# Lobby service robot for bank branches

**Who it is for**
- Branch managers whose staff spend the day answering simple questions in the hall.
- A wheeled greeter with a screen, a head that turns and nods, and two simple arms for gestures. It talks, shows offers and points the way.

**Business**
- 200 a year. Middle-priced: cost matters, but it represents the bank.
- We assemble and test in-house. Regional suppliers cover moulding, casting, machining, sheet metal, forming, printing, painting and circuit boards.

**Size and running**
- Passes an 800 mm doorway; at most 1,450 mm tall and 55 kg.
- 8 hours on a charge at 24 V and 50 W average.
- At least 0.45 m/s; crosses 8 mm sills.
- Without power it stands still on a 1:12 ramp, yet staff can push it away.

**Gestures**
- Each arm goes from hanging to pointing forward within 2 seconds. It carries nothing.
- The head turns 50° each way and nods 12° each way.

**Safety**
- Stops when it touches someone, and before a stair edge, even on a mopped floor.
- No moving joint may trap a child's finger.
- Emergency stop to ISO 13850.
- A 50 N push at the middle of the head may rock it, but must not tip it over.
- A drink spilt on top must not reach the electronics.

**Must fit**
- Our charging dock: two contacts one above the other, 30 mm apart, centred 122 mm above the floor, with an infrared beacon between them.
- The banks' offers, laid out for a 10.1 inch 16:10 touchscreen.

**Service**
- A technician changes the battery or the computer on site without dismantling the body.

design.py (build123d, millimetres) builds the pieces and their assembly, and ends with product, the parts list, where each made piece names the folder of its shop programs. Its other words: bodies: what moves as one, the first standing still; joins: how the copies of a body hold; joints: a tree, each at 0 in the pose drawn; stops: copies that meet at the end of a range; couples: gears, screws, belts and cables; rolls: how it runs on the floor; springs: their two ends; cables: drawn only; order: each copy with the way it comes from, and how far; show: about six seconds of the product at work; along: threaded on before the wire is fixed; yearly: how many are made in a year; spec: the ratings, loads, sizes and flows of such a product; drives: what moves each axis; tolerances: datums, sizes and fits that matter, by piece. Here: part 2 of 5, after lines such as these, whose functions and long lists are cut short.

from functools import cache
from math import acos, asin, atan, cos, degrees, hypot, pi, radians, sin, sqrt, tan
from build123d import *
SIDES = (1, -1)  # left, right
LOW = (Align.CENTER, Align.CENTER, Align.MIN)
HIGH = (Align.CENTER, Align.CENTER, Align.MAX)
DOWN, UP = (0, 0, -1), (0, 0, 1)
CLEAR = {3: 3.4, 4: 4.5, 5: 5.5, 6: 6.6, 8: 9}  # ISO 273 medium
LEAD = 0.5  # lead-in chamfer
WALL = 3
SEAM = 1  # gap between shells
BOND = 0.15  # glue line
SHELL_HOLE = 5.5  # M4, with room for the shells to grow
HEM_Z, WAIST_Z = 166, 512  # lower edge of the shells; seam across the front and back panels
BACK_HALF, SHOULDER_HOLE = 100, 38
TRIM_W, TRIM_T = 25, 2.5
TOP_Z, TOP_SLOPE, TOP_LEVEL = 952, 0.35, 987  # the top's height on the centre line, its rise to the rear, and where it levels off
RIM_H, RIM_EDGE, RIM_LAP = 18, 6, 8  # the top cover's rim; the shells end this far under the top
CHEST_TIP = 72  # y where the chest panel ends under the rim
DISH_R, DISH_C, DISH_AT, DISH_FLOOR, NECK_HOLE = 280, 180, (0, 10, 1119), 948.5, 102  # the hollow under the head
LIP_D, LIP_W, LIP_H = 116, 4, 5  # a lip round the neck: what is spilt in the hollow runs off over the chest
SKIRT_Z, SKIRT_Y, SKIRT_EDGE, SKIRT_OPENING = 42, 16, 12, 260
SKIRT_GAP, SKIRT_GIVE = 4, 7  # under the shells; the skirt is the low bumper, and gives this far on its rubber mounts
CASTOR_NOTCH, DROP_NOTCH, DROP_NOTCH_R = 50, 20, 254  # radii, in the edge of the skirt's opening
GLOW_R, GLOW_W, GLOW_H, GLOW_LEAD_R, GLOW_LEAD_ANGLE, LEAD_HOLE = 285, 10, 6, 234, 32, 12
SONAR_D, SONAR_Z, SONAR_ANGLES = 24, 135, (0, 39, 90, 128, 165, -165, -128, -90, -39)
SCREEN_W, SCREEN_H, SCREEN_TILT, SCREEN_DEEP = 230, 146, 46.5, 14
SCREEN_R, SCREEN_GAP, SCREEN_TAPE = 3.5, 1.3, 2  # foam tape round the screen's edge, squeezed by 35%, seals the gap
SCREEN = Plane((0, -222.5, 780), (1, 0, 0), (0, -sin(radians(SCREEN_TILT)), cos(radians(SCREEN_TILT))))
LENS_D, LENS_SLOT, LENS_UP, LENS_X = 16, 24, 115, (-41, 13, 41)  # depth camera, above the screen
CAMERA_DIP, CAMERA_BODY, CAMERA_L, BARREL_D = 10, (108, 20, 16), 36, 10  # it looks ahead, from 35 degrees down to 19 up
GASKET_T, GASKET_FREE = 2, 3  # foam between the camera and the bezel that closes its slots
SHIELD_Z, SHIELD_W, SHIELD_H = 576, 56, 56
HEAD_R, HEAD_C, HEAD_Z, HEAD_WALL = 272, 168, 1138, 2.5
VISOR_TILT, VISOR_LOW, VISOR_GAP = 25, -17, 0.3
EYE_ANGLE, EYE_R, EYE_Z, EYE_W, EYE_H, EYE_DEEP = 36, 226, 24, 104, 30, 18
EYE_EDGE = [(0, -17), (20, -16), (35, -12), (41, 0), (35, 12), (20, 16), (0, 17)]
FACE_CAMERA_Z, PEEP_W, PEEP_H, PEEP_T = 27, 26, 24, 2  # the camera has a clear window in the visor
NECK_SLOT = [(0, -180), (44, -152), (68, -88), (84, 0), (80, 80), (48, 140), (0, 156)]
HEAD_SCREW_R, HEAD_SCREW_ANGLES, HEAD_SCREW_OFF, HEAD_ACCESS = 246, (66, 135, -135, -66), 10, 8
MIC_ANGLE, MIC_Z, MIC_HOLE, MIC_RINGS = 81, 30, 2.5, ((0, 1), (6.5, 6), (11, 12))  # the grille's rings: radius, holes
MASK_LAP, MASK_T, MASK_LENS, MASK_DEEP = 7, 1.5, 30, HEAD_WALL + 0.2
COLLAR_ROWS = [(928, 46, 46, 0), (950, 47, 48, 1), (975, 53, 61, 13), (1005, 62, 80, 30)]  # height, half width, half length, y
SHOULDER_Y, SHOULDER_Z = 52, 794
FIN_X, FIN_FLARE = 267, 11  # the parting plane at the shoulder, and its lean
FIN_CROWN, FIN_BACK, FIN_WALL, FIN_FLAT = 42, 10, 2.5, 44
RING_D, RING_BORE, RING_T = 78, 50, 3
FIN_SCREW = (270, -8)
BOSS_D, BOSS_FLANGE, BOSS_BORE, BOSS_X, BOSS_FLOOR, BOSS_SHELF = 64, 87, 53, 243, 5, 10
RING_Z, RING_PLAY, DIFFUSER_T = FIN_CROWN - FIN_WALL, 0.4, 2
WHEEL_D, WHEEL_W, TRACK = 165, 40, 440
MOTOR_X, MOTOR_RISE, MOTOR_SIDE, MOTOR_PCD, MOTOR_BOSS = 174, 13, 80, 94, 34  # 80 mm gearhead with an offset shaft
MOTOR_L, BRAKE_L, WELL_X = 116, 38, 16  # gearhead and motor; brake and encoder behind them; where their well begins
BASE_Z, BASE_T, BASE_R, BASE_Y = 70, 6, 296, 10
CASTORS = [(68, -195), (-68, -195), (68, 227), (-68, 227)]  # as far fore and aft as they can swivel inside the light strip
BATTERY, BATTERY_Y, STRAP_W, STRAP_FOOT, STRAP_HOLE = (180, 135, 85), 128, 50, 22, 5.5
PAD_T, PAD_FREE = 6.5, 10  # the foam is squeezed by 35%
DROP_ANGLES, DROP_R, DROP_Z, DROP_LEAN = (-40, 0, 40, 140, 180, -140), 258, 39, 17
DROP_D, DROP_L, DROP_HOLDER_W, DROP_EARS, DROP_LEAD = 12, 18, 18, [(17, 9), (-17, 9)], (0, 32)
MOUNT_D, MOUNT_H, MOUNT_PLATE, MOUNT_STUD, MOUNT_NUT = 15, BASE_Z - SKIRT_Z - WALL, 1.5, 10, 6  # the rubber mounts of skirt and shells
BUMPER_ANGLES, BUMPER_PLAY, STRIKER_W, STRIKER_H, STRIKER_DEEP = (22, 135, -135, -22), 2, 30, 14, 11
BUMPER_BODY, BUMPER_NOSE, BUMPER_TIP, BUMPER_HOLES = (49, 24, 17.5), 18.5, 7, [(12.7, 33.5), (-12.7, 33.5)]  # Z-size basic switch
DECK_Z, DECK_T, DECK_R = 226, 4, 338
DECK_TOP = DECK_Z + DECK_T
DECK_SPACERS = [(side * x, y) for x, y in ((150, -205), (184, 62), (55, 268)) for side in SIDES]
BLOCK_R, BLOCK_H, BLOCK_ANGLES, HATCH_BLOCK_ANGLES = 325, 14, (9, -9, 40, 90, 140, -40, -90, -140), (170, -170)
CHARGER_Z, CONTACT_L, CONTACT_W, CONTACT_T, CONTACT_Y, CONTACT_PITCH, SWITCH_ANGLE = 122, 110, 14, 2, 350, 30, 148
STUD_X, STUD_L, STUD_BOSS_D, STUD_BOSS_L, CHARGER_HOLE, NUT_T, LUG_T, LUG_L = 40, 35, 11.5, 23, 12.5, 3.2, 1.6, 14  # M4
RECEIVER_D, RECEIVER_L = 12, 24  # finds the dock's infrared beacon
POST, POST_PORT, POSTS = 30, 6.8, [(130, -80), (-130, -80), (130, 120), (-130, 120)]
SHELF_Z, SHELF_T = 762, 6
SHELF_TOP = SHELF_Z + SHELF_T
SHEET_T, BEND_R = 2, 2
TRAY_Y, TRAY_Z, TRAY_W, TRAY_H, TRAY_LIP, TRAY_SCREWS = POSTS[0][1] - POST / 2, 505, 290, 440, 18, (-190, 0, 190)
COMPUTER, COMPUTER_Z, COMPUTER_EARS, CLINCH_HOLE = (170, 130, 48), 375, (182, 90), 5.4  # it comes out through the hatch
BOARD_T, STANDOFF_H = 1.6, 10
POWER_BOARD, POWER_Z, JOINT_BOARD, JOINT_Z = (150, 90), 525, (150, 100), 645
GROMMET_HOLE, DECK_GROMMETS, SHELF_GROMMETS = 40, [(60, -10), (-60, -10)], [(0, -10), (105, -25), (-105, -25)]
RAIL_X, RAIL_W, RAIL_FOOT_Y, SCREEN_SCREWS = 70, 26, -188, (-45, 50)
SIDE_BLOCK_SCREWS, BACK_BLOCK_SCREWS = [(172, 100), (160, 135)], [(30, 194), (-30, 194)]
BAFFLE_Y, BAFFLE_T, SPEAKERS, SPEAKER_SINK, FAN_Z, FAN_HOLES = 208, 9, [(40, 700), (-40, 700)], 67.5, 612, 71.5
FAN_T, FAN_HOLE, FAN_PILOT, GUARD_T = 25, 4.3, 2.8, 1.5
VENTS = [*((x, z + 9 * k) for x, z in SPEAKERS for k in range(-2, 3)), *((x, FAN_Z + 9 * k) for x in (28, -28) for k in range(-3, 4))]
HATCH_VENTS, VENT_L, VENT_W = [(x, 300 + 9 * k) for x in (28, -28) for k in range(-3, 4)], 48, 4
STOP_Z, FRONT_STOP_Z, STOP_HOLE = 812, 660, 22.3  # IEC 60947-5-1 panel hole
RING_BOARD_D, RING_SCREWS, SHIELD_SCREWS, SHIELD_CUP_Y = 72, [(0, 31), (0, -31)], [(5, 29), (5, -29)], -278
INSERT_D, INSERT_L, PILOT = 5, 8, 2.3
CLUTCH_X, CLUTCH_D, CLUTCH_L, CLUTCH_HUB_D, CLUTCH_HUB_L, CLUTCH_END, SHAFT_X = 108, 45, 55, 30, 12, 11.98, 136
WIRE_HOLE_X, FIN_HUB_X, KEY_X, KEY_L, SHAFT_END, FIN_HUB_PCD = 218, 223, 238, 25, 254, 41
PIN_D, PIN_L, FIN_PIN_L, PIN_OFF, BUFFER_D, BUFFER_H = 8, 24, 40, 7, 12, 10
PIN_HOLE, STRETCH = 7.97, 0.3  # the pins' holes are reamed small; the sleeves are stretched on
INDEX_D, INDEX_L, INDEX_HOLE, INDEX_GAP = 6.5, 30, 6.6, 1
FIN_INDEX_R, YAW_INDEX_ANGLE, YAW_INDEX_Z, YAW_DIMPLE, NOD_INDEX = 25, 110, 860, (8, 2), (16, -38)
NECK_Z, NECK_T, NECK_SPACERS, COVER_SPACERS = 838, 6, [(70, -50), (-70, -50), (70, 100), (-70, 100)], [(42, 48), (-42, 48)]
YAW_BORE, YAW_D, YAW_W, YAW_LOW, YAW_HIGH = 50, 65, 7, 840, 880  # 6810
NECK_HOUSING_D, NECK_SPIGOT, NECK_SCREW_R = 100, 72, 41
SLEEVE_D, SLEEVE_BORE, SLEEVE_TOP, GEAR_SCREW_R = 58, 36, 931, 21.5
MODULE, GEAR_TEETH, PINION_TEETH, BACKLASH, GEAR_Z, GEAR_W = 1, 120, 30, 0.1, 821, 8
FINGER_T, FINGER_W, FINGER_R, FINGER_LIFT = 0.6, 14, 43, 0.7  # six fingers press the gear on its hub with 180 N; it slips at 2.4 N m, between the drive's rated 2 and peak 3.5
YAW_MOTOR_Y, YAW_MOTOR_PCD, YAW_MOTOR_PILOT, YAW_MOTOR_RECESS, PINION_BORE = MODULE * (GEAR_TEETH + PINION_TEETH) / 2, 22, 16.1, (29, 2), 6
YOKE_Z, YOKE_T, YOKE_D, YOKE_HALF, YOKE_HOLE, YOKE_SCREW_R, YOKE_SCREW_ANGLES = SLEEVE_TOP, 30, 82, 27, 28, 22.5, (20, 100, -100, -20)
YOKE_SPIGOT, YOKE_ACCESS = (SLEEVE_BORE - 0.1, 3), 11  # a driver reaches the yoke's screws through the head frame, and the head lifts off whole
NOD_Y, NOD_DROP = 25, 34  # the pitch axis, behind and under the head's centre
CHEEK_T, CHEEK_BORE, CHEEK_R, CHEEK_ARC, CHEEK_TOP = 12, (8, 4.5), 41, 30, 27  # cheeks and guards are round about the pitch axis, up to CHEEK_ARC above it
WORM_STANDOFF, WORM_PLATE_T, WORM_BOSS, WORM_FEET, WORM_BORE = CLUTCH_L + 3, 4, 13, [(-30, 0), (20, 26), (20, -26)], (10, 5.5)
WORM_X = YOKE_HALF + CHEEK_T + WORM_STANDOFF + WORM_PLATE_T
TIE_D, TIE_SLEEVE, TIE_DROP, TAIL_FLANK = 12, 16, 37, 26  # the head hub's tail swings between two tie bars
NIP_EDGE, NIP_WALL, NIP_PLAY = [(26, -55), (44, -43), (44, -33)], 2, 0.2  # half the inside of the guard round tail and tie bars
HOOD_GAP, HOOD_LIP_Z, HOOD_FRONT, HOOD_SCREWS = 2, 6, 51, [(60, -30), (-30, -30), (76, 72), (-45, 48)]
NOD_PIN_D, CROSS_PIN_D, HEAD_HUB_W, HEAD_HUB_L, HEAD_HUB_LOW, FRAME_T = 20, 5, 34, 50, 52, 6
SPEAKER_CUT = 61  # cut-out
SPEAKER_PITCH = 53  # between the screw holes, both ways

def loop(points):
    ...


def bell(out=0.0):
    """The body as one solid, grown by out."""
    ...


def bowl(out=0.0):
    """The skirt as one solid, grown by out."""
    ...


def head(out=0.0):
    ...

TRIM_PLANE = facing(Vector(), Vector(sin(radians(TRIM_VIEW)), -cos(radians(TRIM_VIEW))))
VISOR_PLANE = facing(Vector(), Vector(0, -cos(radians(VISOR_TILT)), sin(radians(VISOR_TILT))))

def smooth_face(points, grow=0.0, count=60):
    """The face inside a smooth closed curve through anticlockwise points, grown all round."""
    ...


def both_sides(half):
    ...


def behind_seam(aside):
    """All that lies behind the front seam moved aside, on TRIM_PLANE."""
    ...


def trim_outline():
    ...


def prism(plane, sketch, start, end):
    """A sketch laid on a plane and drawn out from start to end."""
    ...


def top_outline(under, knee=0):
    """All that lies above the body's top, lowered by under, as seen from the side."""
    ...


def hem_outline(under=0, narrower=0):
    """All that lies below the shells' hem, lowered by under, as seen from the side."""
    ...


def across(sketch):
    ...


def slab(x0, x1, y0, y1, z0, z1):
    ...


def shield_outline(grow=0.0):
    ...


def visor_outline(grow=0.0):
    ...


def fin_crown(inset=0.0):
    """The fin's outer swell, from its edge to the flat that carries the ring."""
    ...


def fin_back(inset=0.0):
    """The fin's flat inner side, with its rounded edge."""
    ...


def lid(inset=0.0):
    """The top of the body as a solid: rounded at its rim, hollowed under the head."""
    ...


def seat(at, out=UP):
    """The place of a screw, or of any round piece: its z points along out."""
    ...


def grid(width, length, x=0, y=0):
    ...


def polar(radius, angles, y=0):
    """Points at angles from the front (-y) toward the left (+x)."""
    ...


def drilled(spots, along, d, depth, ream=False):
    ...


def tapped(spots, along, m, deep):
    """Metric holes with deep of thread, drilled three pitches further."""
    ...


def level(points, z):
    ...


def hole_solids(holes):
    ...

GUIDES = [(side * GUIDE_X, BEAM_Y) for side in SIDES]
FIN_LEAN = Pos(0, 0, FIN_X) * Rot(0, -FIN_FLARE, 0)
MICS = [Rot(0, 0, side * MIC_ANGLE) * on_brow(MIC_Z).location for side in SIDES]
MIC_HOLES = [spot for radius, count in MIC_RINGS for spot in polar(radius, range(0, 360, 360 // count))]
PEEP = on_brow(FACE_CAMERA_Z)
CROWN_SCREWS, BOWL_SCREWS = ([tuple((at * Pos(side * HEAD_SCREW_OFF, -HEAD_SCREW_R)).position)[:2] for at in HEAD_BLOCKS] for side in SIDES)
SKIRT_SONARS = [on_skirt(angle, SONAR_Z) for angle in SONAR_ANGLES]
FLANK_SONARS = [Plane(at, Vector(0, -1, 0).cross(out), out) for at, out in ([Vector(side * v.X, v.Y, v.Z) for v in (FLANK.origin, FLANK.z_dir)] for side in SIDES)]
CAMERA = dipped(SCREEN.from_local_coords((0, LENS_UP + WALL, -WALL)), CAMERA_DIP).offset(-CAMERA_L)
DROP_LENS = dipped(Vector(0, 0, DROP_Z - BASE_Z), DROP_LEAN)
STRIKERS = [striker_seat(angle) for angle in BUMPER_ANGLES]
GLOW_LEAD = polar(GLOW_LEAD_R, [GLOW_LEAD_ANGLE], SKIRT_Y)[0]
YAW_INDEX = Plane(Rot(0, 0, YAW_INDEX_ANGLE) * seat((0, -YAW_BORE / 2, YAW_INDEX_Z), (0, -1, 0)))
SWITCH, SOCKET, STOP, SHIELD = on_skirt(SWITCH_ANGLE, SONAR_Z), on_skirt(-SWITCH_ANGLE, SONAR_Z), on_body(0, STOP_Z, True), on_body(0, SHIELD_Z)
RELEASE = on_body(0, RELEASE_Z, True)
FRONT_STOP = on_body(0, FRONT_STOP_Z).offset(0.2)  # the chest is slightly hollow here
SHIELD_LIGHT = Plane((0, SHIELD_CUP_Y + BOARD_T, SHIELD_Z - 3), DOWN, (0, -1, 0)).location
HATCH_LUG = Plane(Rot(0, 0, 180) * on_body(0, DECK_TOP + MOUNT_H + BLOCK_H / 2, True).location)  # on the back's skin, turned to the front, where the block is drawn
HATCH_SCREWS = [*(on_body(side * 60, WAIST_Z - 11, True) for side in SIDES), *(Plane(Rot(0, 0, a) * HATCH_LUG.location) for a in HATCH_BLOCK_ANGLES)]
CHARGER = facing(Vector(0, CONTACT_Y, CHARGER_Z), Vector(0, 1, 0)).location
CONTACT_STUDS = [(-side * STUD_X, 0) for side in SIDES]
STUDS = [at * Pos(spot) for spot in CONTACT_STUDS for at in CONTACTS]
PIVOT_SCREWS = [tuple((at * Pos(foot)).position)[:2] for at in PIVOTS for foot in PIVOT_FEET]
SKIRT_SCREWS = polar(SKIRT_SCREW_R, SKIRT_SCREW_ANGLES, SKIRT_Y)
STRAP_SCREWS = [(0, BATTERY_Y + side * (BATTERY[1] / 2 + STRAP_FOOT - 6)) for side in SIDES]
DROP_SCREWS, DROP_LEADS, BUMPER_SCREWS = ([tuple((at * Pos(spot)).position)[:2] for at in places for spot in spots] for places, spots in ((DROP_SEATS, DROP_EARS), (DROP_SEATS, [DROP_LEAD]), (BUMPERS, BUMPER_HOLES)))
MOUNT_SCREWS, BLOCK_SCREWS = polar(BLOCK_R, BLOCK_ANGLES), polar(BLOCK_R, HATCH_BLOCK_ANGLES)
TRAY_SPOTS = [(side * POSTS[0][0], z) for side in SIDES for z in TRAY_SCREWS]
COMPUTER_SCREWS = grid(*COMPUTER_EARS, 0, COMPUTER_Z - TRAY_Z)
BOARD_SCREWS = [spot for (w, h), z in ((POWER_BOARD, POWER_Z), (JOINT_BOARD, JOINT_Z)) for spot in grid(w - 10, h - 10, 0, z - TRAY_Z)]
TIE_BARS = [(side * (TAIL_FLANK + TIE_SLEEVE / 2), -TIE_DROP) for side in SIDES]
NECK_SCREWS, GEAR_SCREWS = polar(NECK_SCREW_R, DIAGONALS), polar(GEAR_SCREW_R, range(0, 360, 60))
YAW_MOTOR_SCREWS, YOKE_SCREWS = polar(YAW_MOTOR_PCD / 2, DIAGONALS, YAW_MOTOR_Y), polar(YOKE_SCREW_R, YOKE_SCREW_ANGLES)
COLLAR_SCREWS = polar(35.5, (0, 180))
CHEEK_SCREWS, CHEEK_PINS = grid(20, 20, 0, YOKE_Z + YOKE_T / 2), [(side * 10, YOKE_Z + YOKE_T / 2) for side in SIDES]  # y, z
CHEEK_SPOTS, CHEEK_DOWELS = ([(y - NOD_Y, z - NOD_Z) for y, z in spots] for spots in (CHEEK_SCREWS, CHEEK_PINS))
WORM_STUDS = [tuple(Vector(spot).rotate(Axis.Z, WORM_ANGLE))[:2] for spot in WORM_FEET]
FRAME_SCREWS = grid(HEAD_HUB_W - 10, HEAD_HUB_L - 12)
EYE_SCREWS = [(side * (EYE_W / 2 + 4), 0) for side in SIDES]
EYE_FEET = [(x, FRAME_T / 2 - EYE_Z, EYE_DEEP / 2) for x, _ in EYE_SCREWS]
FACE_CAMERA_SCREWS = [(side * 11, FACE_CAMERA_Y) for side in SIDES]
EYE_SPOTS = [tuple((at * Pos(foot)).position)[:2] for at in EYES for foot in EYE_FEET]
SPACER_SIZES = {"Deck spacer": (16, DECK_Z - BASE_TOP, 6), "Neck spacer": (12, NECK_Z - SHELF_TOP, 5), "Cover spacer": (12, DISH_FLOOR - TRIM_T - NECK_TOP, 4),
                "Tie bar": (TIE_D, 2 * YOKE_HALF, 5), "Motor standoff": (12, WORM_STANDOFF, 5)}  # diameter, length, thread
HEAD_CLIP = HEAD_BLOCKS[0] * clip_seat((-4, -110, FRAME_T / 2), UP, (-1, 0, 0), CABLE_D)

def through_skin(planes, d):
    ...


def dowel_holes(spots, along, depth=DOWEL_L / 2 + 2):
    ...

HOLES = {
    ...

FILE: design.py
    "Neck sleeve": tapped(level(GEAR_SCREWS, YAW_LOW), UP, 3, 7) + tapped(level(YOKE_SCREWS, SLEEVE_TOP), DOWN, 4, 11.5) + drilled([(0, -SLEEVE_D / 2, YAW_HIGH + PIN_OFF)], (0, 1, 0), PIN_HOLE, 14, True)
                   + drilled([YAW_INDEX.origin], -YAW_INDEX.z_dir, *YAW_DIMPLE),
    "Gear hub": drilled(level(GEAR_SCREWS, GEAR_Z + FINGER_LIFT), UP, CLEAR[3], YAW_LOW - GEAR_Z + 2),
    "Yaw pinion": tapped([(7, 0, GEAR_Z + GEAR_W + 4)], (-1, 0, 0), 3, 4.5),
    "Yoke base": [hole for side in SIDES for hole in tapped([(side * YOKE_HALF, y, z) for y, z in CHEEK_SCREWS], (-side, 0, 0), 4, 10) + dowel_holes([(side * YOKE_HALF, y, z) for y, z in CHEEK_PINS], (-side, 0, 0))]
                 + tapped(level(COLLAR_SCREWS, YOKE_Z), UP, 3, 6),
    "Motor cheek": dowel_holes(level(CHEEK_DOWELS, 0), UP, CHEEK_T + 2) + drilled(level(WORM_STUDS, 0), UP, CLEAR[5], CHEEK_T + 1),
    "Plain cheek": dowel_holes(level(CHEEK_DOWELS, CHEEK_T), DOWN, CHEEK_T + 2) + drilled([(*NOD_INDEX, CHEEK_T)], DOWN, INDEX_HOLE, CHEEK_T + 1),
    "Pitch pin": drilled([(-NOD_PIN_D / 2, 0, 0)], (1, 0, 0), CROSS_PIN_D, NOD_PIN_D + 2, True),
    "Head hub": drilled([(-HEAD_HUB_L / 2, 0, 0)], (1, 0, 0), CROSS_PIN_D, HEAD_HUB_L + 2, True) + tapped([(y, NOD_DROP - FRAME_T / 2, x) for x, y in FRAME_SCREWS], (0, -1, 0), 4, 10),
    "Head frame": tapped(level([tuple(HEAD_CLIP.position)[:2]], FRAME_T), DOWN, 4, FRAME_T) + drilled(level(EYE_SPOTS + FACE_CAMERA_SCREWS + HOOD_SCREWS, FRAME_T), DOWN, CLEAR[3], FRAME_T + 2)
                  + drilled(level([(x, y + NOD_Y) for x, y in FRAME_SCREWS], FRAME_T), DOWN, CLEAR[4], FRAME_T + 2) + drilled(level(CROWN_SCREWS + BOWL_SCREWS, FRAME_T), DOWN, SHELL_HOLE, FRAME_T + 2)
                  + drilled(level(YOKE_SCREWS, FRAME_T), DOWN, YOKE_ACCESS, FRAME_T + 2),
    "Skirt": through_skin(SKIRT_SONARS, SONAR_D) + through_skin([SWITCH, SOCKET], STOP_HOLE) + drilled([at.position for at in (*STUDS, CHARGER)], (0, -1, 0), CHARGER_HOLE, 28)
             + drilled(level(SKIRT_SCREWS, SKIRT_Z), UP, CLEAR[4], 2 * WALL),
    "Top cover": drilled(level(COVER_SPACERS, DISH_FLOOR), DOWN, SHELL_HOLE, 2 * WALL),
    "Left shell": through_skin(FLANK_SONARS[:1], SONAR_D),
    "Right shell": through_skin(FLANK_SONARS[1:], SONAR_D),
    "Back panel": through_skin([STOP, RELEASE], STOP_HOLE),
    "Chest panel": through_skin([FRONT_STOP], STOP_HOLE),
    "Service hatch": through_skin(HATCH_SCREWS, SHELL_HOLE),
    "Head crown": through_skin([Plane(at * Pos(spot)) for at in MICS for spot in MIC_HOLES], MIC_HOLE),
}


# ---------------------------------------------------------------- formed shells

def body_wall(region):
    with BuildPart() as wall:
        add(bell())
        add(region, mode=Mode.INTERSECT)
        add(bell(-WALL), mode=Mode.SUBTRACT)
    return wall.part


def mirrored(piece, plane=Plane.YZ):
    with BuildPart() as other:
        add(piece)
        mirror(about=plane, mode=Mode.REPLACE)
    return other.part


def flanks():
    left = prism(TRIM_PLANE, behind_seam(-SEAM / 2), 20, 400)
    return [left, left.mirror(Plane.YZ)]


def screen_window(gap=SCREEN_GAP):
    with BuildSketch() as window:
        RectangleRounded(SCREEN_W + 2 * gap, SCREEN_H + 2 * gap, SCREEN_R + gap)
    return window.sketch


def vent_slots(spots):
    with BuildSketch() as slots:
        with Locations(spots):
            SlotOverall(VENT_L, VENT_W)
    return prism(Plane.XZ, slots.sketch, -400, -200)


def lens_slots():
    with BuildSketch() as slots:
        with Locations([(x, LENS_UP) for x in LENS_X]):
            SlotOverall(LENS_SLOT, LENS_D, rotation=90)
    return slots.sketch


def skirt_opening():
    with BuildSketch() as opening:
        for spots, radius in (([(0, SKIRT_Y)], SKIRT_OPENING), (CASTORS, CASTOR_NOTCH), (polar(DROP_NOTCH_R, DROP_ANGLES, SKIRT_Y), DROP_NOTCH)):
            with Locations(spots):
                Circle(radius)
    return opening.sketch


def make_skirt():
    with BuildPart() as skirt:
        add(bowl())
        add(across(hem_outline(SKIRT_GAP, SKIRT_GIVE - SKIRT_GAP)), mode=Mode.INTERSECT)
        add(bowl(-WALL), mode=Mode.SUBTRACT)
        extrude(skirt_opening(), amount=SKIRT_Z + WALL + 1, dir=UP, mode=Mode.SUBTRACT)
        add(hole_solids(HOLES["Skirt"]), mode=Mode.SUBTRACT)
    return skirt.part


@cache
def make_left_shell():
    with BuildPart() as shell:
        add(body_wall(slab(BACK_HALF + SEAM / 2, 400, -400, 400, 140, 1000)))
        add(prism(TRIM_PLANE, behind_seam(SEAM / 2), -400, 400), mode=Mode.INTERSECT)
        add([across(top_outline(RIM_LAP)), across(hem_outline())], mode=Mode.SUBTRACT)
        with BuildSketch(Plane.YZ):
            with Locations((SHOULDER_Y, SHOULDER_Z)):
                Circle(SHOULDER_HOLE / 2)
        extrude(amount=400, mode=Mode.SUBTRACT)
        add(hole_solids(HOLES["Left shell"]), mode=Mode.SUBTRACT)
    return shell.part


def make_right_shell():
    return mirrored(make_left_shell())


def make_chest_panel():  # the routing fixture's screw holes, under the trims, are not drawn
    with BuildPart() as panel:
        add(body_wall(slab(-220, 220, -400, 130, WAIST_Z + SEAM / 2, 1000)))
        add(flanks(), mode=Mode.SUBTRACT)
        split(bisect_by=Plane((0, 0, TOP_Z - RIM_LAP), z_dir=(0, -TOP_SLOPE, 1)), keep=Keep.BOTTOM)
        split(bisect_by=Plane((0, CHEST_TIP, TOP_Z - RIM_LAP + TOP_SLOPE * CHEST_TIP), z_dir=SCREEN.y_dir), keep=Keep.BOTTOM)
        with BuildSketch(SCREEN):
            add([screen_window(), lens_slots()])
        extrude(amount=12, both=True, mode=Mode.SUBTRACT)
        add(prism(SHIELD, shield_outline(BOND), -10, 10), mode=Mode.SUBTRACT)
        add(hole_solids(HOLES["Chest panel"]), mode=Mode.SUBTRACT)
    return panel.part


def make_belly_panel():  # the routing fixture's screw holes, under the trims, are not drawn
    with BuildPart() as panel:
        add(body_wall(slab(-150, 150, -400, 0, HEM_Z, WAIST_Z - SEAM / 2)))
        add(flanks(), mode=Mode.SUBTRACT)
    return panel.part


def make_back_panel():
    with BuildPart() as panel:
        add(body_wall(slab(SEAM / 2 - BACK_HALF, BACK_HALF - SEAM / 2, 100, 400, WAIST_Z + SEAM / 2, TOP_LEVEL - RIM_LAP)))
        add(vent_slots(VENTS), mode=Mode.SUBTRACT)
        add(hole_solids(HOLES["Back panel"]), mode=Mode.SUBTRACT)
    return panel.part


def make_service_hatch():
    with BuildPart() as hatch:
        add(body_wall(slab(SEAM / 2 - BACK_HALF, BACK_HALF - SEAM / 2, 100, 400, HEM_Z, WAIST_Z - SEAM / 2)))
        add(vent_slots(HATCH_VENTS), mode=Mode.SUBTRACT)
        add(hole_solids(HOLES["Service hatch"]), mode=Mode.SUBTRACT)
    return hatch.part


@cache
def make_left_trim():
    """The strip that laps the seam between a side shell and the front panels."""
    with BuildPart() as trim:
        add(bell(BOND + TRIM_T))
        add(prism(TRIM_PLANE, trim_outline(), 40, 400), mode=Mode.INTERSECT)
        add(bell(BOND), mode=Mode.SUBTRACT)
    return trim.part


def make_right_trim():
    return mirrored(make_left_trim())


def make_top_cover():
    with BuildPart() as cover:
        add(lid())
        add(across(top_outline(RIM_H)) + slab(-140, 140, 0, 175, 930, 1000), mode=Mode.INTERSECT)
        add(lid(TRIM_T), mode=Mode.SUBTRACT)
        with BuildSketch():
            Circle(NECK_HOLE / 2)
        extrude(amount=TOP_LEVEL, mode=Mode.SUBTRACT)
        add(hole_solids(HOLES["Top cover"]), mode=Mode.SUBTRACT)
    return cover.part


def head_half(side):
    with BuildPart() as half:
        add(head())
        add(slab(-300, 300, -300, 300, *sorted((side * SEAM / 2, side * 200))), mode=Mode.INTERSECT)
        add(head(-HEAD_WALL), mode=Mode.SUBTRACT)
        add(prism(VISOR_PLANE, visor_outline(VISOR_GAP), 60, 400), mode=Mode.SUBTRACT)
    return half.part


def make_head_crown():
    with BuildPart() as crown:
        add(head_half(1))
        add(hole_solids(HOLES["Head crown"]), mode=Mode.SUBTRACT)
    return crown.part


def make_head_bowl():
    with BuildPart() as lower:
        add(head_half(-1))
        with BuildSketch():
            add(smooth_face(both_sides(NECK_SLOT)))
            with Locations(CROWN_SCREWS):
                Circle(HEAD_ACCESS / 2)
        extrude(amount=200, dir=DOWN, mode=Mode.SUBTRACT)
    return lower.part


def make_visor():
    with BuildPart() as visor:
        add(head())
        add(prism(VISOR_PLANE, visor_outline(), 60, 400), mode=Mode.INTERSECT)
        add(head(-HEAD_WALL), mode=Mode.SUBTRACT)
        with BuildSketch(PEEP):
            SlotOverall(PEEP_W + 2 * BOND, PEEP_H + 2 * BOND)
        extrude(amount=2 * HEAD_WALL, both=True, mode=Mode.SUBTRACT)
    return visor.part


def mask_windows():
    """The eyes and the camera's peephole, as seen from the front."""
    with BuildSketch() as windows:
        with Locations([(side * 153, EYE_Z - 2) for side in SIDES]):
            add(smooth_face(both_sides(EYE_EDGE)))
        with Locations((0, FACE_CAMERA_Z)):
            Circle(MASK_LENS / 2)
    return windows.sketch


def make_visor_mask():  # the routing fixture's screw holes in its margin are not drawn
    """Lies behind the visor: it shapes the eyes, and its margin is the ledge that joins visor and crown."""
    with BuildPart() as mask:
        add(head(-MASK_DEEP))
        add(prism(VISOR_PLANE, visor_outline(MASK_LAP), 60, 400), mode=Mode.INTERSECT)
        add(head(-MASK_DEEP - MASK_T), mode=Mode.SUBTRACT)
        add(prism(Plane.XZ, mask_windows(), 60, 400), mode=Mode.SUBTRACT)
    return mask.part


@cache
def make_left_fin_outer():
    with BuildPart() as fin:
        add(fin_crown())
        split(bisect_by=Plane.XY.offset(BOND / 2))
        add(fin_crown(FIN_WALL), mode=Mode.SUBTRACT)
        Cylinder(RING_D / 2 + 0.1, 2 * FIN_CROWN, align=LOW, mode=Mode.SUBTRACT)
    return fin.part


def make_right_fin_outer():
    return mirrored(make_left_fin_outer(), Plane.XZ)


def boss_opening():
    with BuildSketch() as opening:
        with Locations(((FIN_WALL / 2 - FIN_BACK) * tan(radians(FIN_FLARE)), 0)):
            SlotOverall(BOSS_D + 2.6, BOSS_D + 0.6)
    return opening.sketch


@cache
def make_left_fin_inner():
    with BuildPart() as fin:
        add(fin_back())
        split(bisect_by=Plane.XY.offset(-BOND / 2), keep=Keep.BOTTOM)
        add(fin_back(FIN_WALL), mode=Mode.SUBTRACT)
        with BuildSketch():
            add(boss_opening())
            with Locations(FIN_SCREW):
                Circle(CLEAR[3] / 2)
        extrude(amount=-2 * FIN_BACK, mode=Mode.SUBTRACT)
    return fin.part


def make_right_fin_inner():
    return mirrored(make_left_fin_inner(), Plane.XZ)


# ---------------------------------------------------------------- printed fittings of the shells
# Blocks and rails are screwed to a master frame while they are bonded, with a gap-filling methacrylate: the frame places them, not the formed wall.

def insert_holes(spots, along):
    return [Solid.make_cylinder(INSERT_D / 2, INSERT_L + 4, Plane(at, z_dir=along).offset(-1)) for at in spots]


def pilots(spots, along, depth=10):
    return [Solid.make_cylinder(PILOT / 2, depth, Plane(at, z_dir=along)) for at in spots]


def lining():
    """The room inside the shells, less the glue line."""
    return bell(-WALL - BOND)


def hem_block(z, turn=0):
    with BuildPart() as block:
        with BuildSketch(Plane.XY.offset(z)):
            Polygon((-30, -360), (30, -360), (10, 9 - BLOCK_R), (-10, 9 - BLOCK_R), align=None)
        extrude(amount=BLOCK_H)
        add(Rot(0, 0, turn) * lining(), mode=Mode.INTERSECT)
        add(insert_holes([(0, -BLOCK_R, z)], UP), mode=Mode.SUBTRACT)
    return block.part


def make_shell_block():
    return hem_block(DECK_TOP + MOUNT_H)


def make_hatch_block():
    with BuildPart() as block:
        add(hem_block(DECK_TOP + MOUNT_H, -HATCH_BLOCK_ANGLES[0]))
        add(insert_holes([HATCH_LUG.offset(-WALL).origin], -HATCH_LUG.z_dir), mode=Mode.SUBTRACT)
    return block.part


@cache
def make_left_shoulder_block():
    with BuildPart() as block:
        with BuildSketch(Plane.XY.offset(SHELF_TOP)):
            Polygon((164, 90), (216, 90), (216, 146), (149, 146), (149, 130), align=None)
            with Locations(SIDE_BLOCK_SCREWS):
                Circle(SHELL_HOLE / 2, mode=Mode.SUBTRACT)
        extrude(amount=BLOCK_H)
        add(lining(), mode=Mode.INTERSECT)
    return block.part


def make_right_shoulder_block():
    return mirrored(make_left_shoulder_block())


def make_back_block():
    with BuildPart() as block:
        add(slab(-42, 42, BACK_BLOCK_SCREWS[0][1] - 9, 300, SHELF_TOP, SHELF_TOP + BLOCK_H))
        add(lining(), mode=Mode.INTERSECT)
        with Locations(level(BACK_BLOCK_SCREWS, SHELF_TOP)):
            Cylinder(SHELL_HOLE / 2, BLOCK_H, align=LOW, mode=Mode.SUBTRACT)
    return block.part


def seam_strap(way, thick):
    with BuildPart() as strap:
        add(slab(-118, 118, *sorted((way * 200, way * 400)), WAIST_Z - 19, WAIST_Z + 15))
        add(lining(), mode=Mode.INTERSECT)
        add(lining().translate((0, -way * thick, 0)), mode=Mode.SUBTRACT)
    return strap.part


def make_front_joiner():
    return seam_strap(-1, 4)


def make_hatch_ledge():
    with BuildPart() as ledge:
        add(seam_strap(1, 9))
        for plane in HATCH_SCREWS[:2]:
            add(insert_holes([plane.offset(-WALL).origin], -plane.z_dir), mode=Mode.SUBTRACT)
    return ledge.part


def make_screen_rail():
    """Bridges the chest's window: it carries the screen and the depth camera, and stands on the shoulder plate."""
    def side_view(up, deep, plane=SCREEN):
        return tuple(plane.from_local_coords((0, up, -deep)))[1:]

    pad, back, edge, ear = WALL + 2 * BOND, SCREEN_DEEP + 6, SCREEN_H / 2 + 1, CAMERA.offset(3)
    with BuildPart() as rail:
        with BuildSketch(Plane.YZ) as outline:
            Polygon(*(side_view(*p) for p in ((-edge - 10, back), (LENS_UP, back), (-9, 0, ear), (8, 0, ear), (LENS_UP + 8, pad + 2), (edge + 26, pad + 0.2), (edge, pad),
                                              (edge, SCREEN_DEEP), (-edge, SCREEN_DEEP), (-edge, pad), (-edge - 10, pad + 0.2))), align=None)
            fillet([outline.vertices().sort_by(axis)[end] for axis in (Axis.X, Axis.Y) for end in (0, -1)], 3)
            Polygon((side_view(2, back - 1)[0], SHELF_TOP), (RAIL_FOOT_Y + 9, SHELF_TOP), side_view(38, back - 1), align=None)
        extrude(amount=RAIL_W / 2, both=True)
        with BuildSketch(SCREEN):
            with Locations([(0, up) for up in SCREEN_SCREWS]):
                Circle(CLEAR[4] / 2)
        extrude(amount=-back, mode=Mode.SUBTRACT)
        add(pilots([ear.origin], ear.z_dir), mode=Mode.SUBTRACT)
        add(insert_holes([(0, RAIL_FOOT_Y, SHELF_TOP)], UP), mode=Mode.SUBTRACT)
    return rail.part


def make_speaker_baffle():
    with BuildPart() as baffle:
        with BuildSketch(Plane.XZ.offset(-BAFFLE_Y)) as plate:
            with Locations((0, SPEAKERS[0][1])):
                RectangleRounded(156, 78, 8)
            with Locations((0, FAN_Z + 6)):
                RectangleRounded(114, 104, 8)
        extrude(amount=-90)
        with BuildSketch(Plane.XZ.offset(-BAFFLE_Y - BAFFLE_T)):
            add(plate.sketch_local)
            offset(amount=-2.4)
            with Locations((0, SPEAKERS[0][1] - 38)):
                Rectangle(160, 2.8, mode=Mode.SUBTRACT)
        extrude(amount=-90, mode=Mode.SUBTRACT)
        add(lining(), mode=Mode.INTERSECT)
        with BuildSketch(Plane.XZ.offset(-BAFFLE_Y)):
            with Locations(SPEAKERS):
                Circle(SPEAKER_CUT / 2)
                with Locations(grid(SPEAKER_PITCH, SPEAKER_PITCH)):
                    Circle(PILOT / 2)
            with Locations((0, FAN_Z)):
                Circle(38)
                with Locations(grid(FAN_HOLES, FAN_HOLES)):
                    Circle(FAN_PILOT / 2)
        extrude(amount=-BAFFLE_T, mode=Mode.SUBTRACT)
        with Locations([seat((x, BAFFLE_Y, z), (0, -1, 0)) for x, z in SPEAKERS]):  # the gaskets' seats, on the inner side
            CounterSinkHole(SPEAKER_CUT / 2, SPEAKER_SINK / 2, BAFFLE_T, 90)
    return baffle.part


def make_shield_cup():
    with BuildPart() as cup:
        with BuildSketch(Plane.XZ.offset(-SHIELD_CUP_Y)):
            with Locations((0, SHIELD_Z)):
                RectangleRounded(SHIELD_W + 14, SHIELD_H + 12, 10)
                add(shield_outline(1), mode=Mode.SUBTRACT)
        extrude(amount=40)
        add(lining(), mode=Mode.INTERSECT)
        add(pilots([(SHIELD_LIGHT * Pos(spot)).position for spot in SHIELD_SCREWS], (0, -1, 0), 11), mode=Mode.SUBTRACT)
    return cup.part


def make_camera_bezel():
    """Bonded behind the chest's three slots. The barrels lie in bores that drain outward."""
    width, height, deep = CAMERA_BODY
    with BuildPart() as bezel:
        with BuildSketch(CAMERA.offset(deep + GASKET_T)):
            with Locations((0, -1.5)):
                RectangleRounded(width, height + 1, 3)
            with Locations([(x, 0) for x in LENS_X]):
                Circle(BARREL_D / 2 + 0.5, mode=Mode.SUBTRACT)
        extrude(amount=CAMERA_L - 3)
        add(lining(), mode=Mode.INTERSECT)
    with BuildPart() as upright:
        add(CAMERA.to_local_coords(bezel.part))
    return upright.part


def make_camera_gasket():  # drawn unsqueezed
    return card(*CAMERA_BODY[:2], GASKET_FREE, [(x, 0) for x in LENS_X], BARREL_D)


def make_neck_lip():
    knee, front = (DISH_FLOOR - TOP_Z) / TOP_SLOPE, TOP_Z - TOP_SLOPE * LIP_D
    seat_line = [(-LIP_D, front + BOND), (knee, DISH_FLOOR + BOND), (LIP_D, DISH_FLOOR + BOND)]
    with BuildPart() as lip:
        with BuildSketch(Plane.YZ):
            Polygon(*seat_line, *((y, z + LIP_H) for y, z in seat_line[::-1]), align=None)
        extrude(amount=LIP_D, both=True)
        with BuildSketch():
            Circle(LIP_D / 2)
            Circle(LIP_D / 2 - LIP_W, mode=Mode.SUBTRACT)
        extrude(amount=TOP_LEVEL, mode=Mode.INTERSECT)
    return lip.part


def striker(at):
    """An upright face in the skirt for a bumper switch's plunger."""
    with BuildPart() as block:
        with Locations((0, 0, BUMPER_BODY[2] / 2)):
            Box(STRIKER_W, 2 * STRIKER_DEEP, STRIKER_H, align=(Align.CENTER, Align.MAX, Align.CENTER))
        add(at.inverse() * bowl(-WALL - BOND), mode=Mode.INTERSECT)
    return block.part


def make_front_striker():
    return striker(STRIKERS[0])


def make_rear_striker():
    return striker(STRIKERS[1])


def make_charging_block():
    with BuildPart() as block:
        with BuildSketch(CHARGER):
            RectangleRounded(CONTACT_L + 12, CONTACT_PITCH + CONTACT_W + 10, 8)
        extrude(amount=-40)
        add(bowl(BOND), mode=Mode.SUBTRACT)
        with Locations(STUDS):  # the bosses reach through the skirt
            Cylinder(STUD_BOSS_D / 2, STUD_BOSS_L, align=HIGH)
            Hole(CLEAR[4] / 2)
        with Locations(CHARGER):
            Hole(RECEIVER_D / 2 + BOND)
    return block.part

def make_drop_sensor_holder():
    top, toe, heel = (tuple(DROP_LENS.from_local_coords((0, way * DROP_HOLDER_W / 2, -deep)))[1:] for way, deep in ((1, 2), (-1, 2), (-1, DROP_L)))
    with BuildPart() as holder:
        with BuildSketch(Plane.YZ):
            Polygon(top, toe, heel, (heel[0], 0), (top[0], 0), align=None)
        extrude(amount=DROP_HOLDER_W / 2, both=True)
        with BuildSketch():
            with Locations((0, DROP_EARS[0][1])):
                SlotCenterToCenter(2 * DROP_EARS[0][0], 10)
            with Locations(DROP_EARS):
                Circle(CLEAR[3] / 2, mode=Mode.SUBTRACT)
        extrude(amount=-3)
        with Locations(DROP_LENS):
            Cylinder(DROP_D / 2 + BOND, DROP_L, align=HIGH, mode=Mode.SUBTRACT)
            Hole(4)
    return holder.part


def guard_top():
    """All that lies above the guards' upper edges."""
    with BuildSketch() as field:
        with Locations((0, (CHEEK_R - NIP_WALL) * sin(radians(CHEEK_ARC)))):
            Rectangle(3 * CHEEK_R, CHEEK_R, align=(Align.CENTER, Align.MIN))
    return field.sketch


def make_nip_guard():
    """Hangs on the tie bars, bonded to the plain cheek, and keeps fingers from the head hub."""
    width, radius = 2 * (YOKE_HALF - BOND), CHEEK_R - NIP_WALL
    half = [*NIP_EDGE, (radius, -radius / 2), (radius, 0)]
    with BuildPart() as guard:
        with BuildSketch(mode=Mode.PRIVATE) as inside:
            with BuildLine():
                Polyline(*((-x, y) for x, y in half[::-1]), *half)
                CenterArc((0, 0), radius, 0, 180)
            make_face()
        with BuildSketch(Plane.XY.offset(-width / 2)):
            add(inside.sketch)
            offset(amount=NIP_WALL)
            add([inside.sketch, guard_top()], mode=Mode.SUBTRACT)
        extrude(amount=width)
        with BuildSketch(Plane.XY.offset(-width / 2)):  # a lug for each bar
            add(inside.sketch)
            add(guard_top(), mode=Mode.SUBTRACT)
            Rectangle(HEAD_HUB_L, 200, mode=Mode.SUBTRACT)
            with Locations(TIE_BARS):
                Circle(TIE_D / 2 + NIP_PLAY, mode=Mode.SUBTRACT)
        extrude(amount=NIP_WALL)
        with Locations([seat((y - NOD_Y, 0, x), (0, 1, 0)) for x, y in YOKE_SCREWS]):  # ways for the yoke's screws
            Box(8, 8, 200, mode=Mode.SUBTRACT)
        with Locations([(y - NOD_Y, -28, x) for x, y in YOKE_SCREWS if y < 0]):
            Box(16, 12, 8, mode=Mode.SUBTRACT)
    return guard.part


def make_clutch_guard():
    """Slides over the motor's standoffs and is bonded to the motor cheek; the clutch's screws are reached from above."""
    with BuildPart() as guard:
        with BuildSketch():
            Circle(CHEEK_R)
            Circle(CHEEK_R - NIP_WALL, mode=Mode.SUBTRACT)
            add(guard_top(), mode=Mode.SUBTRACT)
        extrude(amount=WORM_STANDOFF - 4.5)  # up to the heads of the motor's screws
        with BuildSketch():  # its foot, clocked by the lowest standoff
            Circle(CHEEK_R)
            Circle(CLUTCH_D / 2, mode=Mode.SUBTRACT)
            Rectangle(3 * CHEEK_R, 2 * CHEEK_R, align=(Align.CENTER, Align.MIN), mode=Mode.SUBTRACT)
            with Locations(WORM_STUDS[2]):
                Circle(SPACER_SIZES["Motor standoff"][0] / 2 + NIP_PLAY, mode=Mode.SUBTRACT)
        extrude(amount=NIP_WALL)
    return guard.part


def make_hinge_hood():
    low, lip = HOOD_LIP_Z - NOD_DROP, CHEEK_R + HOOD_GAP
    right, left = -YOKE_HALF - CHEEK_T - HOOD_GAP, WORM_X - WORM_PLATE_T - HOOD_GAP
    with BuildPart() as hood:
        add(slab(right - NIP_WALL, left, NOD_Y - HOOD_FRONT - NIP_WALL, NOD_Y + lip + NIP_WALL, low, -FRAME_T / 2))
        with Locations(level(HOOD_SCREWS, low)):
            Cylinder(3.8, -FRAME_T / 2 - low, align=LOW)
        add([slab(right, left, NOD_Y - HOOD_FRONT, NOD_Y + lip, low + NIP_WALL, 0), slab(right, left, NOD_Y - lip, NOD_Y + lip, low, 0)], mode=Mode.SUBTRACT)
        with Locations([(x, y, low) for x, y in YOKE_SCREWS if y < 0]):  # ways for the yoke's screws
            Box(8, 9, NIP_WALL, align=LOW, mode=Mode.SUBTRACT)
        add(pilots(level(HOOD_SCREWS, -FRAME_T / 2), DOWN), mode=Mode.SUBTRACT)
    return hood.part


def make_neck_collar():
    def swell(inset):
        return Solid.make_loft([loop([Vector((a - inset) * sin(k * pi / 12), y - (b - inset) * cos(k * pi / 12), z) for k in range(12, 36)]) for z, a, b, y in COLLAR_ROWS])

    with BuildPart() as room:
        add(swell(2.4))
        split(bisect_by=Plane.XY.offset(YOKE_Z))
    with BuildPart() as collar:
        add(swell(0))
        add(room.part, mode=Mode.SUBTRACT)
        with BuildSketch():
            Circle(SLEEVE_D / 2 + 0.5)
            with Locations(COLLAR_SCREWS):
                Circle(CLEAR[3] / 2)
        extrude(amount=YOKE_Z + 1, mode=Mode.SUBTRACT)
    return collar.part


def make_head_block():
    """Bonded into the crown, and upside down into the bowl."""
    with BuildPart() as block:
        add(slab(-18, 18, -300, 9 - HEAD_SCREW_R, FRAME_T / 2, FRAME_T / 2 + BLOCK_H))
        add(head(-HEAD_WALL - BOND), mode=Mode.INTERSECT)
        add(insert_holes([(HEAD_SCREW_OFF, -HEAD_SCREW_R, FRAME_T / 2)], UP), mode=Mode.SUBTRACT)
        with Locations((-HEAD_SCREW_OFF, -HEAD_SCREW_R)):
            Cylinder(4.5, 2 * BLOCK_H, align=LOW, mode=Mode.SUBTRACT)
    return block.part


def make_eye_housing():
    with BuildPart() as housing:
        with BuildSketch():
            with Locations((0, FRAME_T / 2 - EYE_Z)):
                RectangleRounded(EYE_W + 16, EYE_H + 10, 3, align=(Align.CENTER, Align.MIN))
            RectangleRounded(EYE_W, EYE_H, 8, mode=Mode.SUBTRACT)
        extrude(amount=EYE_DEEP)
        add(pilots(EYE_FEET, (0, 1, 0)) + pilots(level(EYE_SCREWS, 0), UP), mode=Mode.SUBTRACT)
    return housing.part


def make_fin_boss():
    """Bonded between the fin's two skins; it houses the hub, the ring board and the lens."""
    lean, low, high, ledge = Plane(FIN_LEAN), FIN_WALL - FIN_BACK + BOND, RING_Z - BOND, RING_Z - DIFFUSER_T - 2 * BOND
    with BuildPart() as boss:
        with Locations((0, 0, BOSS_X)):
            Cylinder(BOSS_D / 2, 40, align=LOW)
        split(bisect_by=lean, keep=Keep.BOTTOM)
        with Locations(FIN_LEAN):
            add(turned([(BOSS_FLANGE, low), (BOSS_FLANGE, low + 3), (80, low + 8), (80, high - 10), (BOSS_FLANGE, high - 3), (BOSS_FLANGE, high)]))
            add(turned([(RING_BOARD_D + 1, BOSS_SHELF), (RING_BOARD_D + 1, ledge), (RING_D + 0.2, ledge), (RING_D + 0.2, high + 1)]), mode=Mode.SUBTRACT)
        with Locations((0, 0, BOSS_X)):
            Cylinder(15.2, BOSS_FLOOR, align=LOW, mode=Mode.SUBTRACT)
            with PolarLocations(FIN_HUB_PCD / 2, 4):
                Cylinder(CLEAR[4] / 2, BOSS_FLOOR, align=LOW, mode=Mode.SUBTRACT)
        with Locations((0, 0, BOSS_X + BOSS_FLOOR)):
            Cylinder(BOSS_BORE / 2, 70, align=LOW, mode=Mode.SUBTRACT)
        add(pilots([lean.from_local_coords(spot) for spot in level(RING_SCREWS, BOSS_SHELF)], -lean.z_dir), mode=Mode.SUBTRACT)
    return boss.part


@cache
def make_left_fin_post():
    with BuildPart() as post:
        add(fin_crown(FIN_WALL + BOND))
        with Locations((*FIN_SCREW, FIN_WALL - FIN_BACK + 0.05)):
            Cylinder(7, 60, align=LOW, mode=Mode.INTERSECT)
            Cylinder(7, FIN_BACK, align=LOW)
        add(pilots([(*FIN_SCREW, FIN_WALL - FIN_BACK)], UP), mode=Mode.SUBTRACT)
    return post.part


def make_right_fin_post():
    return mirrored(make_left_fin_post(), Plane.XZ)


# ---------------------------------------------------------------- lenses and boards

def washer(outer, bore, thick):
    with BuildPart() as ring:
        with BuildSketch():
            Circle(outer / 2)
            if bore:
                Circle(bore / 2, mode=Mode.SUBTRACT)
        extrude(amount=thick)
    return ring.part


def card(width, height, thick, spots=(), hole=3.2, corner=3):
    with BuildPart() as plate:
        with BuildSketch():
            RectangleRounded(width, height, corner)
            if spots:
                with Locations(spots):
                    Circle(hole / 2, mode=Mode.SUBTRACT)
        extrude(amount=thick)
    return plate.part


def make_shoulder_ring():
    return washer(RING_D - RING_PLAY, RING_BORE + RING_PLAY, RING_T)


def make_ring_cap():
    return washer(RING_BORE, 0, RING_T)


def make_ring_diffuser():
    return washer(RING_D - RING_PLAY, 0, DIFFUSER_T)


def make_eye_diffuser():
    return card(EYE_W + 12, EYE_H + 6, DIFFUSER_T)


def make_shield_lens():
    with BuildPart() as lens:
        extrude(shield_outline(), amount=4, dir=UP)
    return lens.part


def make_camera_window():
    with BuildPart() as window:
        with BuildSketch():
            SlotOverall(PEEP_W, PEEP_H)
        extrude(amount=PEEP_T)
    return window.part


def make_charging_contact():
    return card(CONTACT_L, CONTACT_W, CONTACT_T, CONTACT_STUDS, 4)


def make_power_board():
    return card(*POWER_BOARD, BOARD_T, grid(POWER_BOARD[0] - 10, POWER_BOARD[1] - 10))


def make_joint_board():
    return card(*JOINT_BOARD, BOARD_T, grid(JOINT_BOARD[0] - 10, JOINT_BOARD[1] - 10))


def make_eye_board():
    return card(EYE_W + 18, EYE_H + 6, BOARD_T, EYE_SCREWS)


def make_ring_board():
    with BuildPart() as board:
        with BuildSketch():
            Circle(RING_BOARD_D / 2)
            with Locations(RING_SCREWS):
                Circle(1.6, mode=Mode.SUBTRACT)
        extrude(amount=BOARD_T)
    return board.part


def make_shield_board():
    return card(SHIELD_H + 14, SHIELD_W + 14, BOARD_T, SHIELD_SCREWS, corner=8)


# ---------------------------------------------------------------- plates and frame

def make_base_plate():
    with BuildPart() as plate:
        with BuildSketch(mode=Mode.PRIVATE) as wells:
            for side in SIDES:
                with Locations((side * (WELL_X + TRACK / 2) / 2, 0)):
                    Rectangle(TRACK / 2 - WELL_X, MOTOR_SIDE + 12)
                with Locations((side * (TRACK / 2 + 7), 0)):  # room to draw the wheel off its hub
                    Rectangle(WHEEL_W + 22, WHEEL_D + 14)
            fillet(wells.vertices(), 5)
        with BuildSketch():
            with Locations((0, BASE_Y)):
                Circle(BASE_R)
            add(wells.sketch, mode=Mode.SUBTRACT)
            with Locations(GUIDES + PIVOT_SCREWS + DECK_SPACERS):
                Circle(CLEAR[6] / 2, mode=Mode.SUBTRACT)
            with Locations(DROP_LEADS + [GLOW_LEAD]):
                Circle(LEAD_HOLE / 2, mode=Mode.SUBTRACT)
        extrude(amount=BASE_T)
        add(hole_solids(HOLES["Base plate"]), mode=Mode.SUBTRACT)
    return plate.part


def make_deck():
    with BuildPart() as deck:
        with BuildSketch():
            Circle(DECK_R)
            with Locations((0, BATTERY_Y)):  # the battery lifts out here
                RectangleRounded(BATTERY[0] + 16, BATTERY[1] + 2 * STRAP_FOOT + 8, 12, mode=Mode.SUBTRACT)
            with Locations([(side * 258, 0) for side in SIDES]):
                RectangleRounded(84, 190, 30, mode=Mode.SUBTRACT)
            with Locations([(side * x, y) for side in SIDES for x, y in ((205, -155), (215, 160), (135, 225))]):
                Circle(46, mode=Mode.SUBTRACT)
            for spots, d in ((DECK_GROMMETS, GROMMET_HOLE), (POSTS, CLEAR[8]), (GUIDES + DECK_SPACERS, CLEAR[6]), (MOUNT_SCREWS + BLOCK_SCREWS, SHELL_HOLE)):
                with Locations(spots):
                    Circle(d / 2, mode=Mode.SUBTRACT)
        extrude(amount=DECK_T)
        add(hole_solids(HOLES["Deck"]), mode=Mode.SUBTRACT)
    return deck.part


def make_shoulder_plate():
    with BuildPart() as plate:
        with BuildSketch() as outline:
            half = [(90, -200), (152, -95), (208, 15), (208, 85), (165, 150), (50, 206)]
            Polygon(*half, *((-x, y) for x, y in half[::-1]), align=None)
            fillet(outline.vertices(), 12)
            for y, size in ((-122, (140, 96)), (146, (150, 56))):
                with Locations((0, y)):
                    RectangleRounded(*size, 20, mode=Mode.SUBTRACT)
            for spots, d in ((SHELF_GROMMETS, GROMMET_HOLE), (POSTS, CLEAR[8])):
                with Locations(spots):
                    Circle(d / 2, mode=Mode.SUBTRACT)
        extrude(amount=SHELF_T)
        add(hole_solids(HOLES["Shoulder plate"]), mode=Mode.SUBTRACT)
    return plate.part


def make_neck_plate():
    with BuildPart() as plate:
        with BuildSketch():
            with Locations((0, 25)):
                RectangleRounded(160, 170, 10)
            Circle(NECK_SPIGOT / 2, mode=Mode.SUBTRACT)
            with Locations((0, YAW_MOTOR_Y)):
                Circle(YAW_MOTOR_PILOT / 2, mode=Mode.SUBTRACT)
        extrude(amount=NECK_T)
        with Locations((0, YAW_MOTOR_Y, NECK_T)):
            Cylinder(YAW_MOTOR_RECESS[0] / 2, YAW_MOTOR_RECESS[1], align=HIGH, mode=Mode.SUBTRACT)
        add(hole_solids(HOLES["Neck plate"]), mode=Mode.SUBTRACT)
    return plate.part


def post_outline():
    """30 x 30 profile with four 8 mm slots."""
    h = POST / 2
    half = [(h, 1.5 - h), (h, -4.1), (h - 2.2, -4.1), (h - 2.2, -8.2), (h - 4.8, -8.2), (6, -4)]
    return [tuple(Vector(p).rotate(Axis.Z, 90 * k))[:2] for k in range(4) for p in (*half, *((x, -y) for x, y in half[::-1]))]


def make_post():
    with BuildPart() as post:
        with BuildSketch():
            Polygon(*post_outline(), align=None)
            Circle(POST_PORT / 2, mode=Mode.SUBTRACT)
        extrude(amount=SHELF_Z - DECK_TOP)
        add(hole_solids(HOLES["Post"]), mode=Mode.SUBTRACT)
    return post.part


def bent_strip(corners, width):
    """Sheet bent along x; corners are y, z on the middle of its thickness."""
    with BuildPart() as strip:
        with BuildSketch(Plane.YZ):
            with BuildLine():
                FilletPolyline(*corners, radius=BEND_R + SHEET_T / 2)
            trace(line_width=SHEET_T)
        extrude(amount=width / 2, both=True)
    return strip.part


TRAY_LINE = [(-TRAY_H / 2, -TRAY_LIP), (-TRAY_H / 2, -SHEET_T / 2), (TRAY_H / 2, -SHEET_T / 2), (TRAY_H / 2, -TRAY_LIP)]
TRAY_HOLES = ((TRAY_SPOTS, CLEAR[5]), (COMPUTER_SCREWS, CLINCH_HOLE), (BOARD_SCREWS, 4.2))
STRAP_HALF = [(BATTERY[1] / 2 + 2, BATTERY[2] + PAD_T + SHEET_T / 2), (BATTERY[1] / 2 + 2, SHEET_T / 2), (BATTERY[1] / 2 + STRAP_FOOT + 2, SHEET_T / 2)]
STRAP_LINE = [*((-y, z) for y, z in STRAP_HALF[::-1]), *STRAP_HALF]


def make_electronics_tray():
    with BuildPart() as tray:
        add(bent_strip(TRAY_LINE, TRAY_W))
        for spots, d in TRAY_HOLES:
            with Locations(spots):
                Hole(d / 2)
    return tray.part


def make_battery_strap():
    with BuildPart() as strap:
        add(bent_strip(STRAP_LINE, STRAP_W))
        with Locations([(x, y - BATTERY_Y) for x, y in STRAP_SCREWS]):
            Hole(STRAP_HOLE / 2)
    return strap.part


def make_battery_pad():
    return card(STRAP_W, BATTERY[1] - 15, PAD_FREE)  # drawn unsqueezed


def turned(outside, inside=(), holes=()):
    """A piece turned about z. outside and inside: diameter, z, from the low end upward."""
    back = inside or [(0, outside[0][1]), (0, outside[-1][1])]
    with BuildPart() as piece:
        with BuildSketch(Plane.XZ):
            Polygon(*((d / 2, z) for d, z in (*outside, *back[::-1])), align=None)
        revolve(axis=Axis.Z)
        if holes:
            add(hole_solids(holes), mode=Mode.SUBTRACT)
    return piece.part


def steps(start, *lands, bore=False):
    """The outline through lands (diameter, z where it ends), with a lead-in on every edge that stands out."""
    way, points = (-1 if bore else 1), []
    for k, (d, end) in enumerate(lands):
        first, last = (not 0 <= n < len(lands) or way * (d - lands[n][0]) > 2 * LEAD for n in (k - 1, k + 1))
        points += [(d - way * 2 * LEAD, start), (d, start + LEAD)] if first else [(d, start)]
        points += [(d, end - LEAD), (d - way * 2 * LEAD, end)] if last else [(d, end)]
        start = end
    return points


FLANGE_X = BOSS_X + BOSS_FLOOR
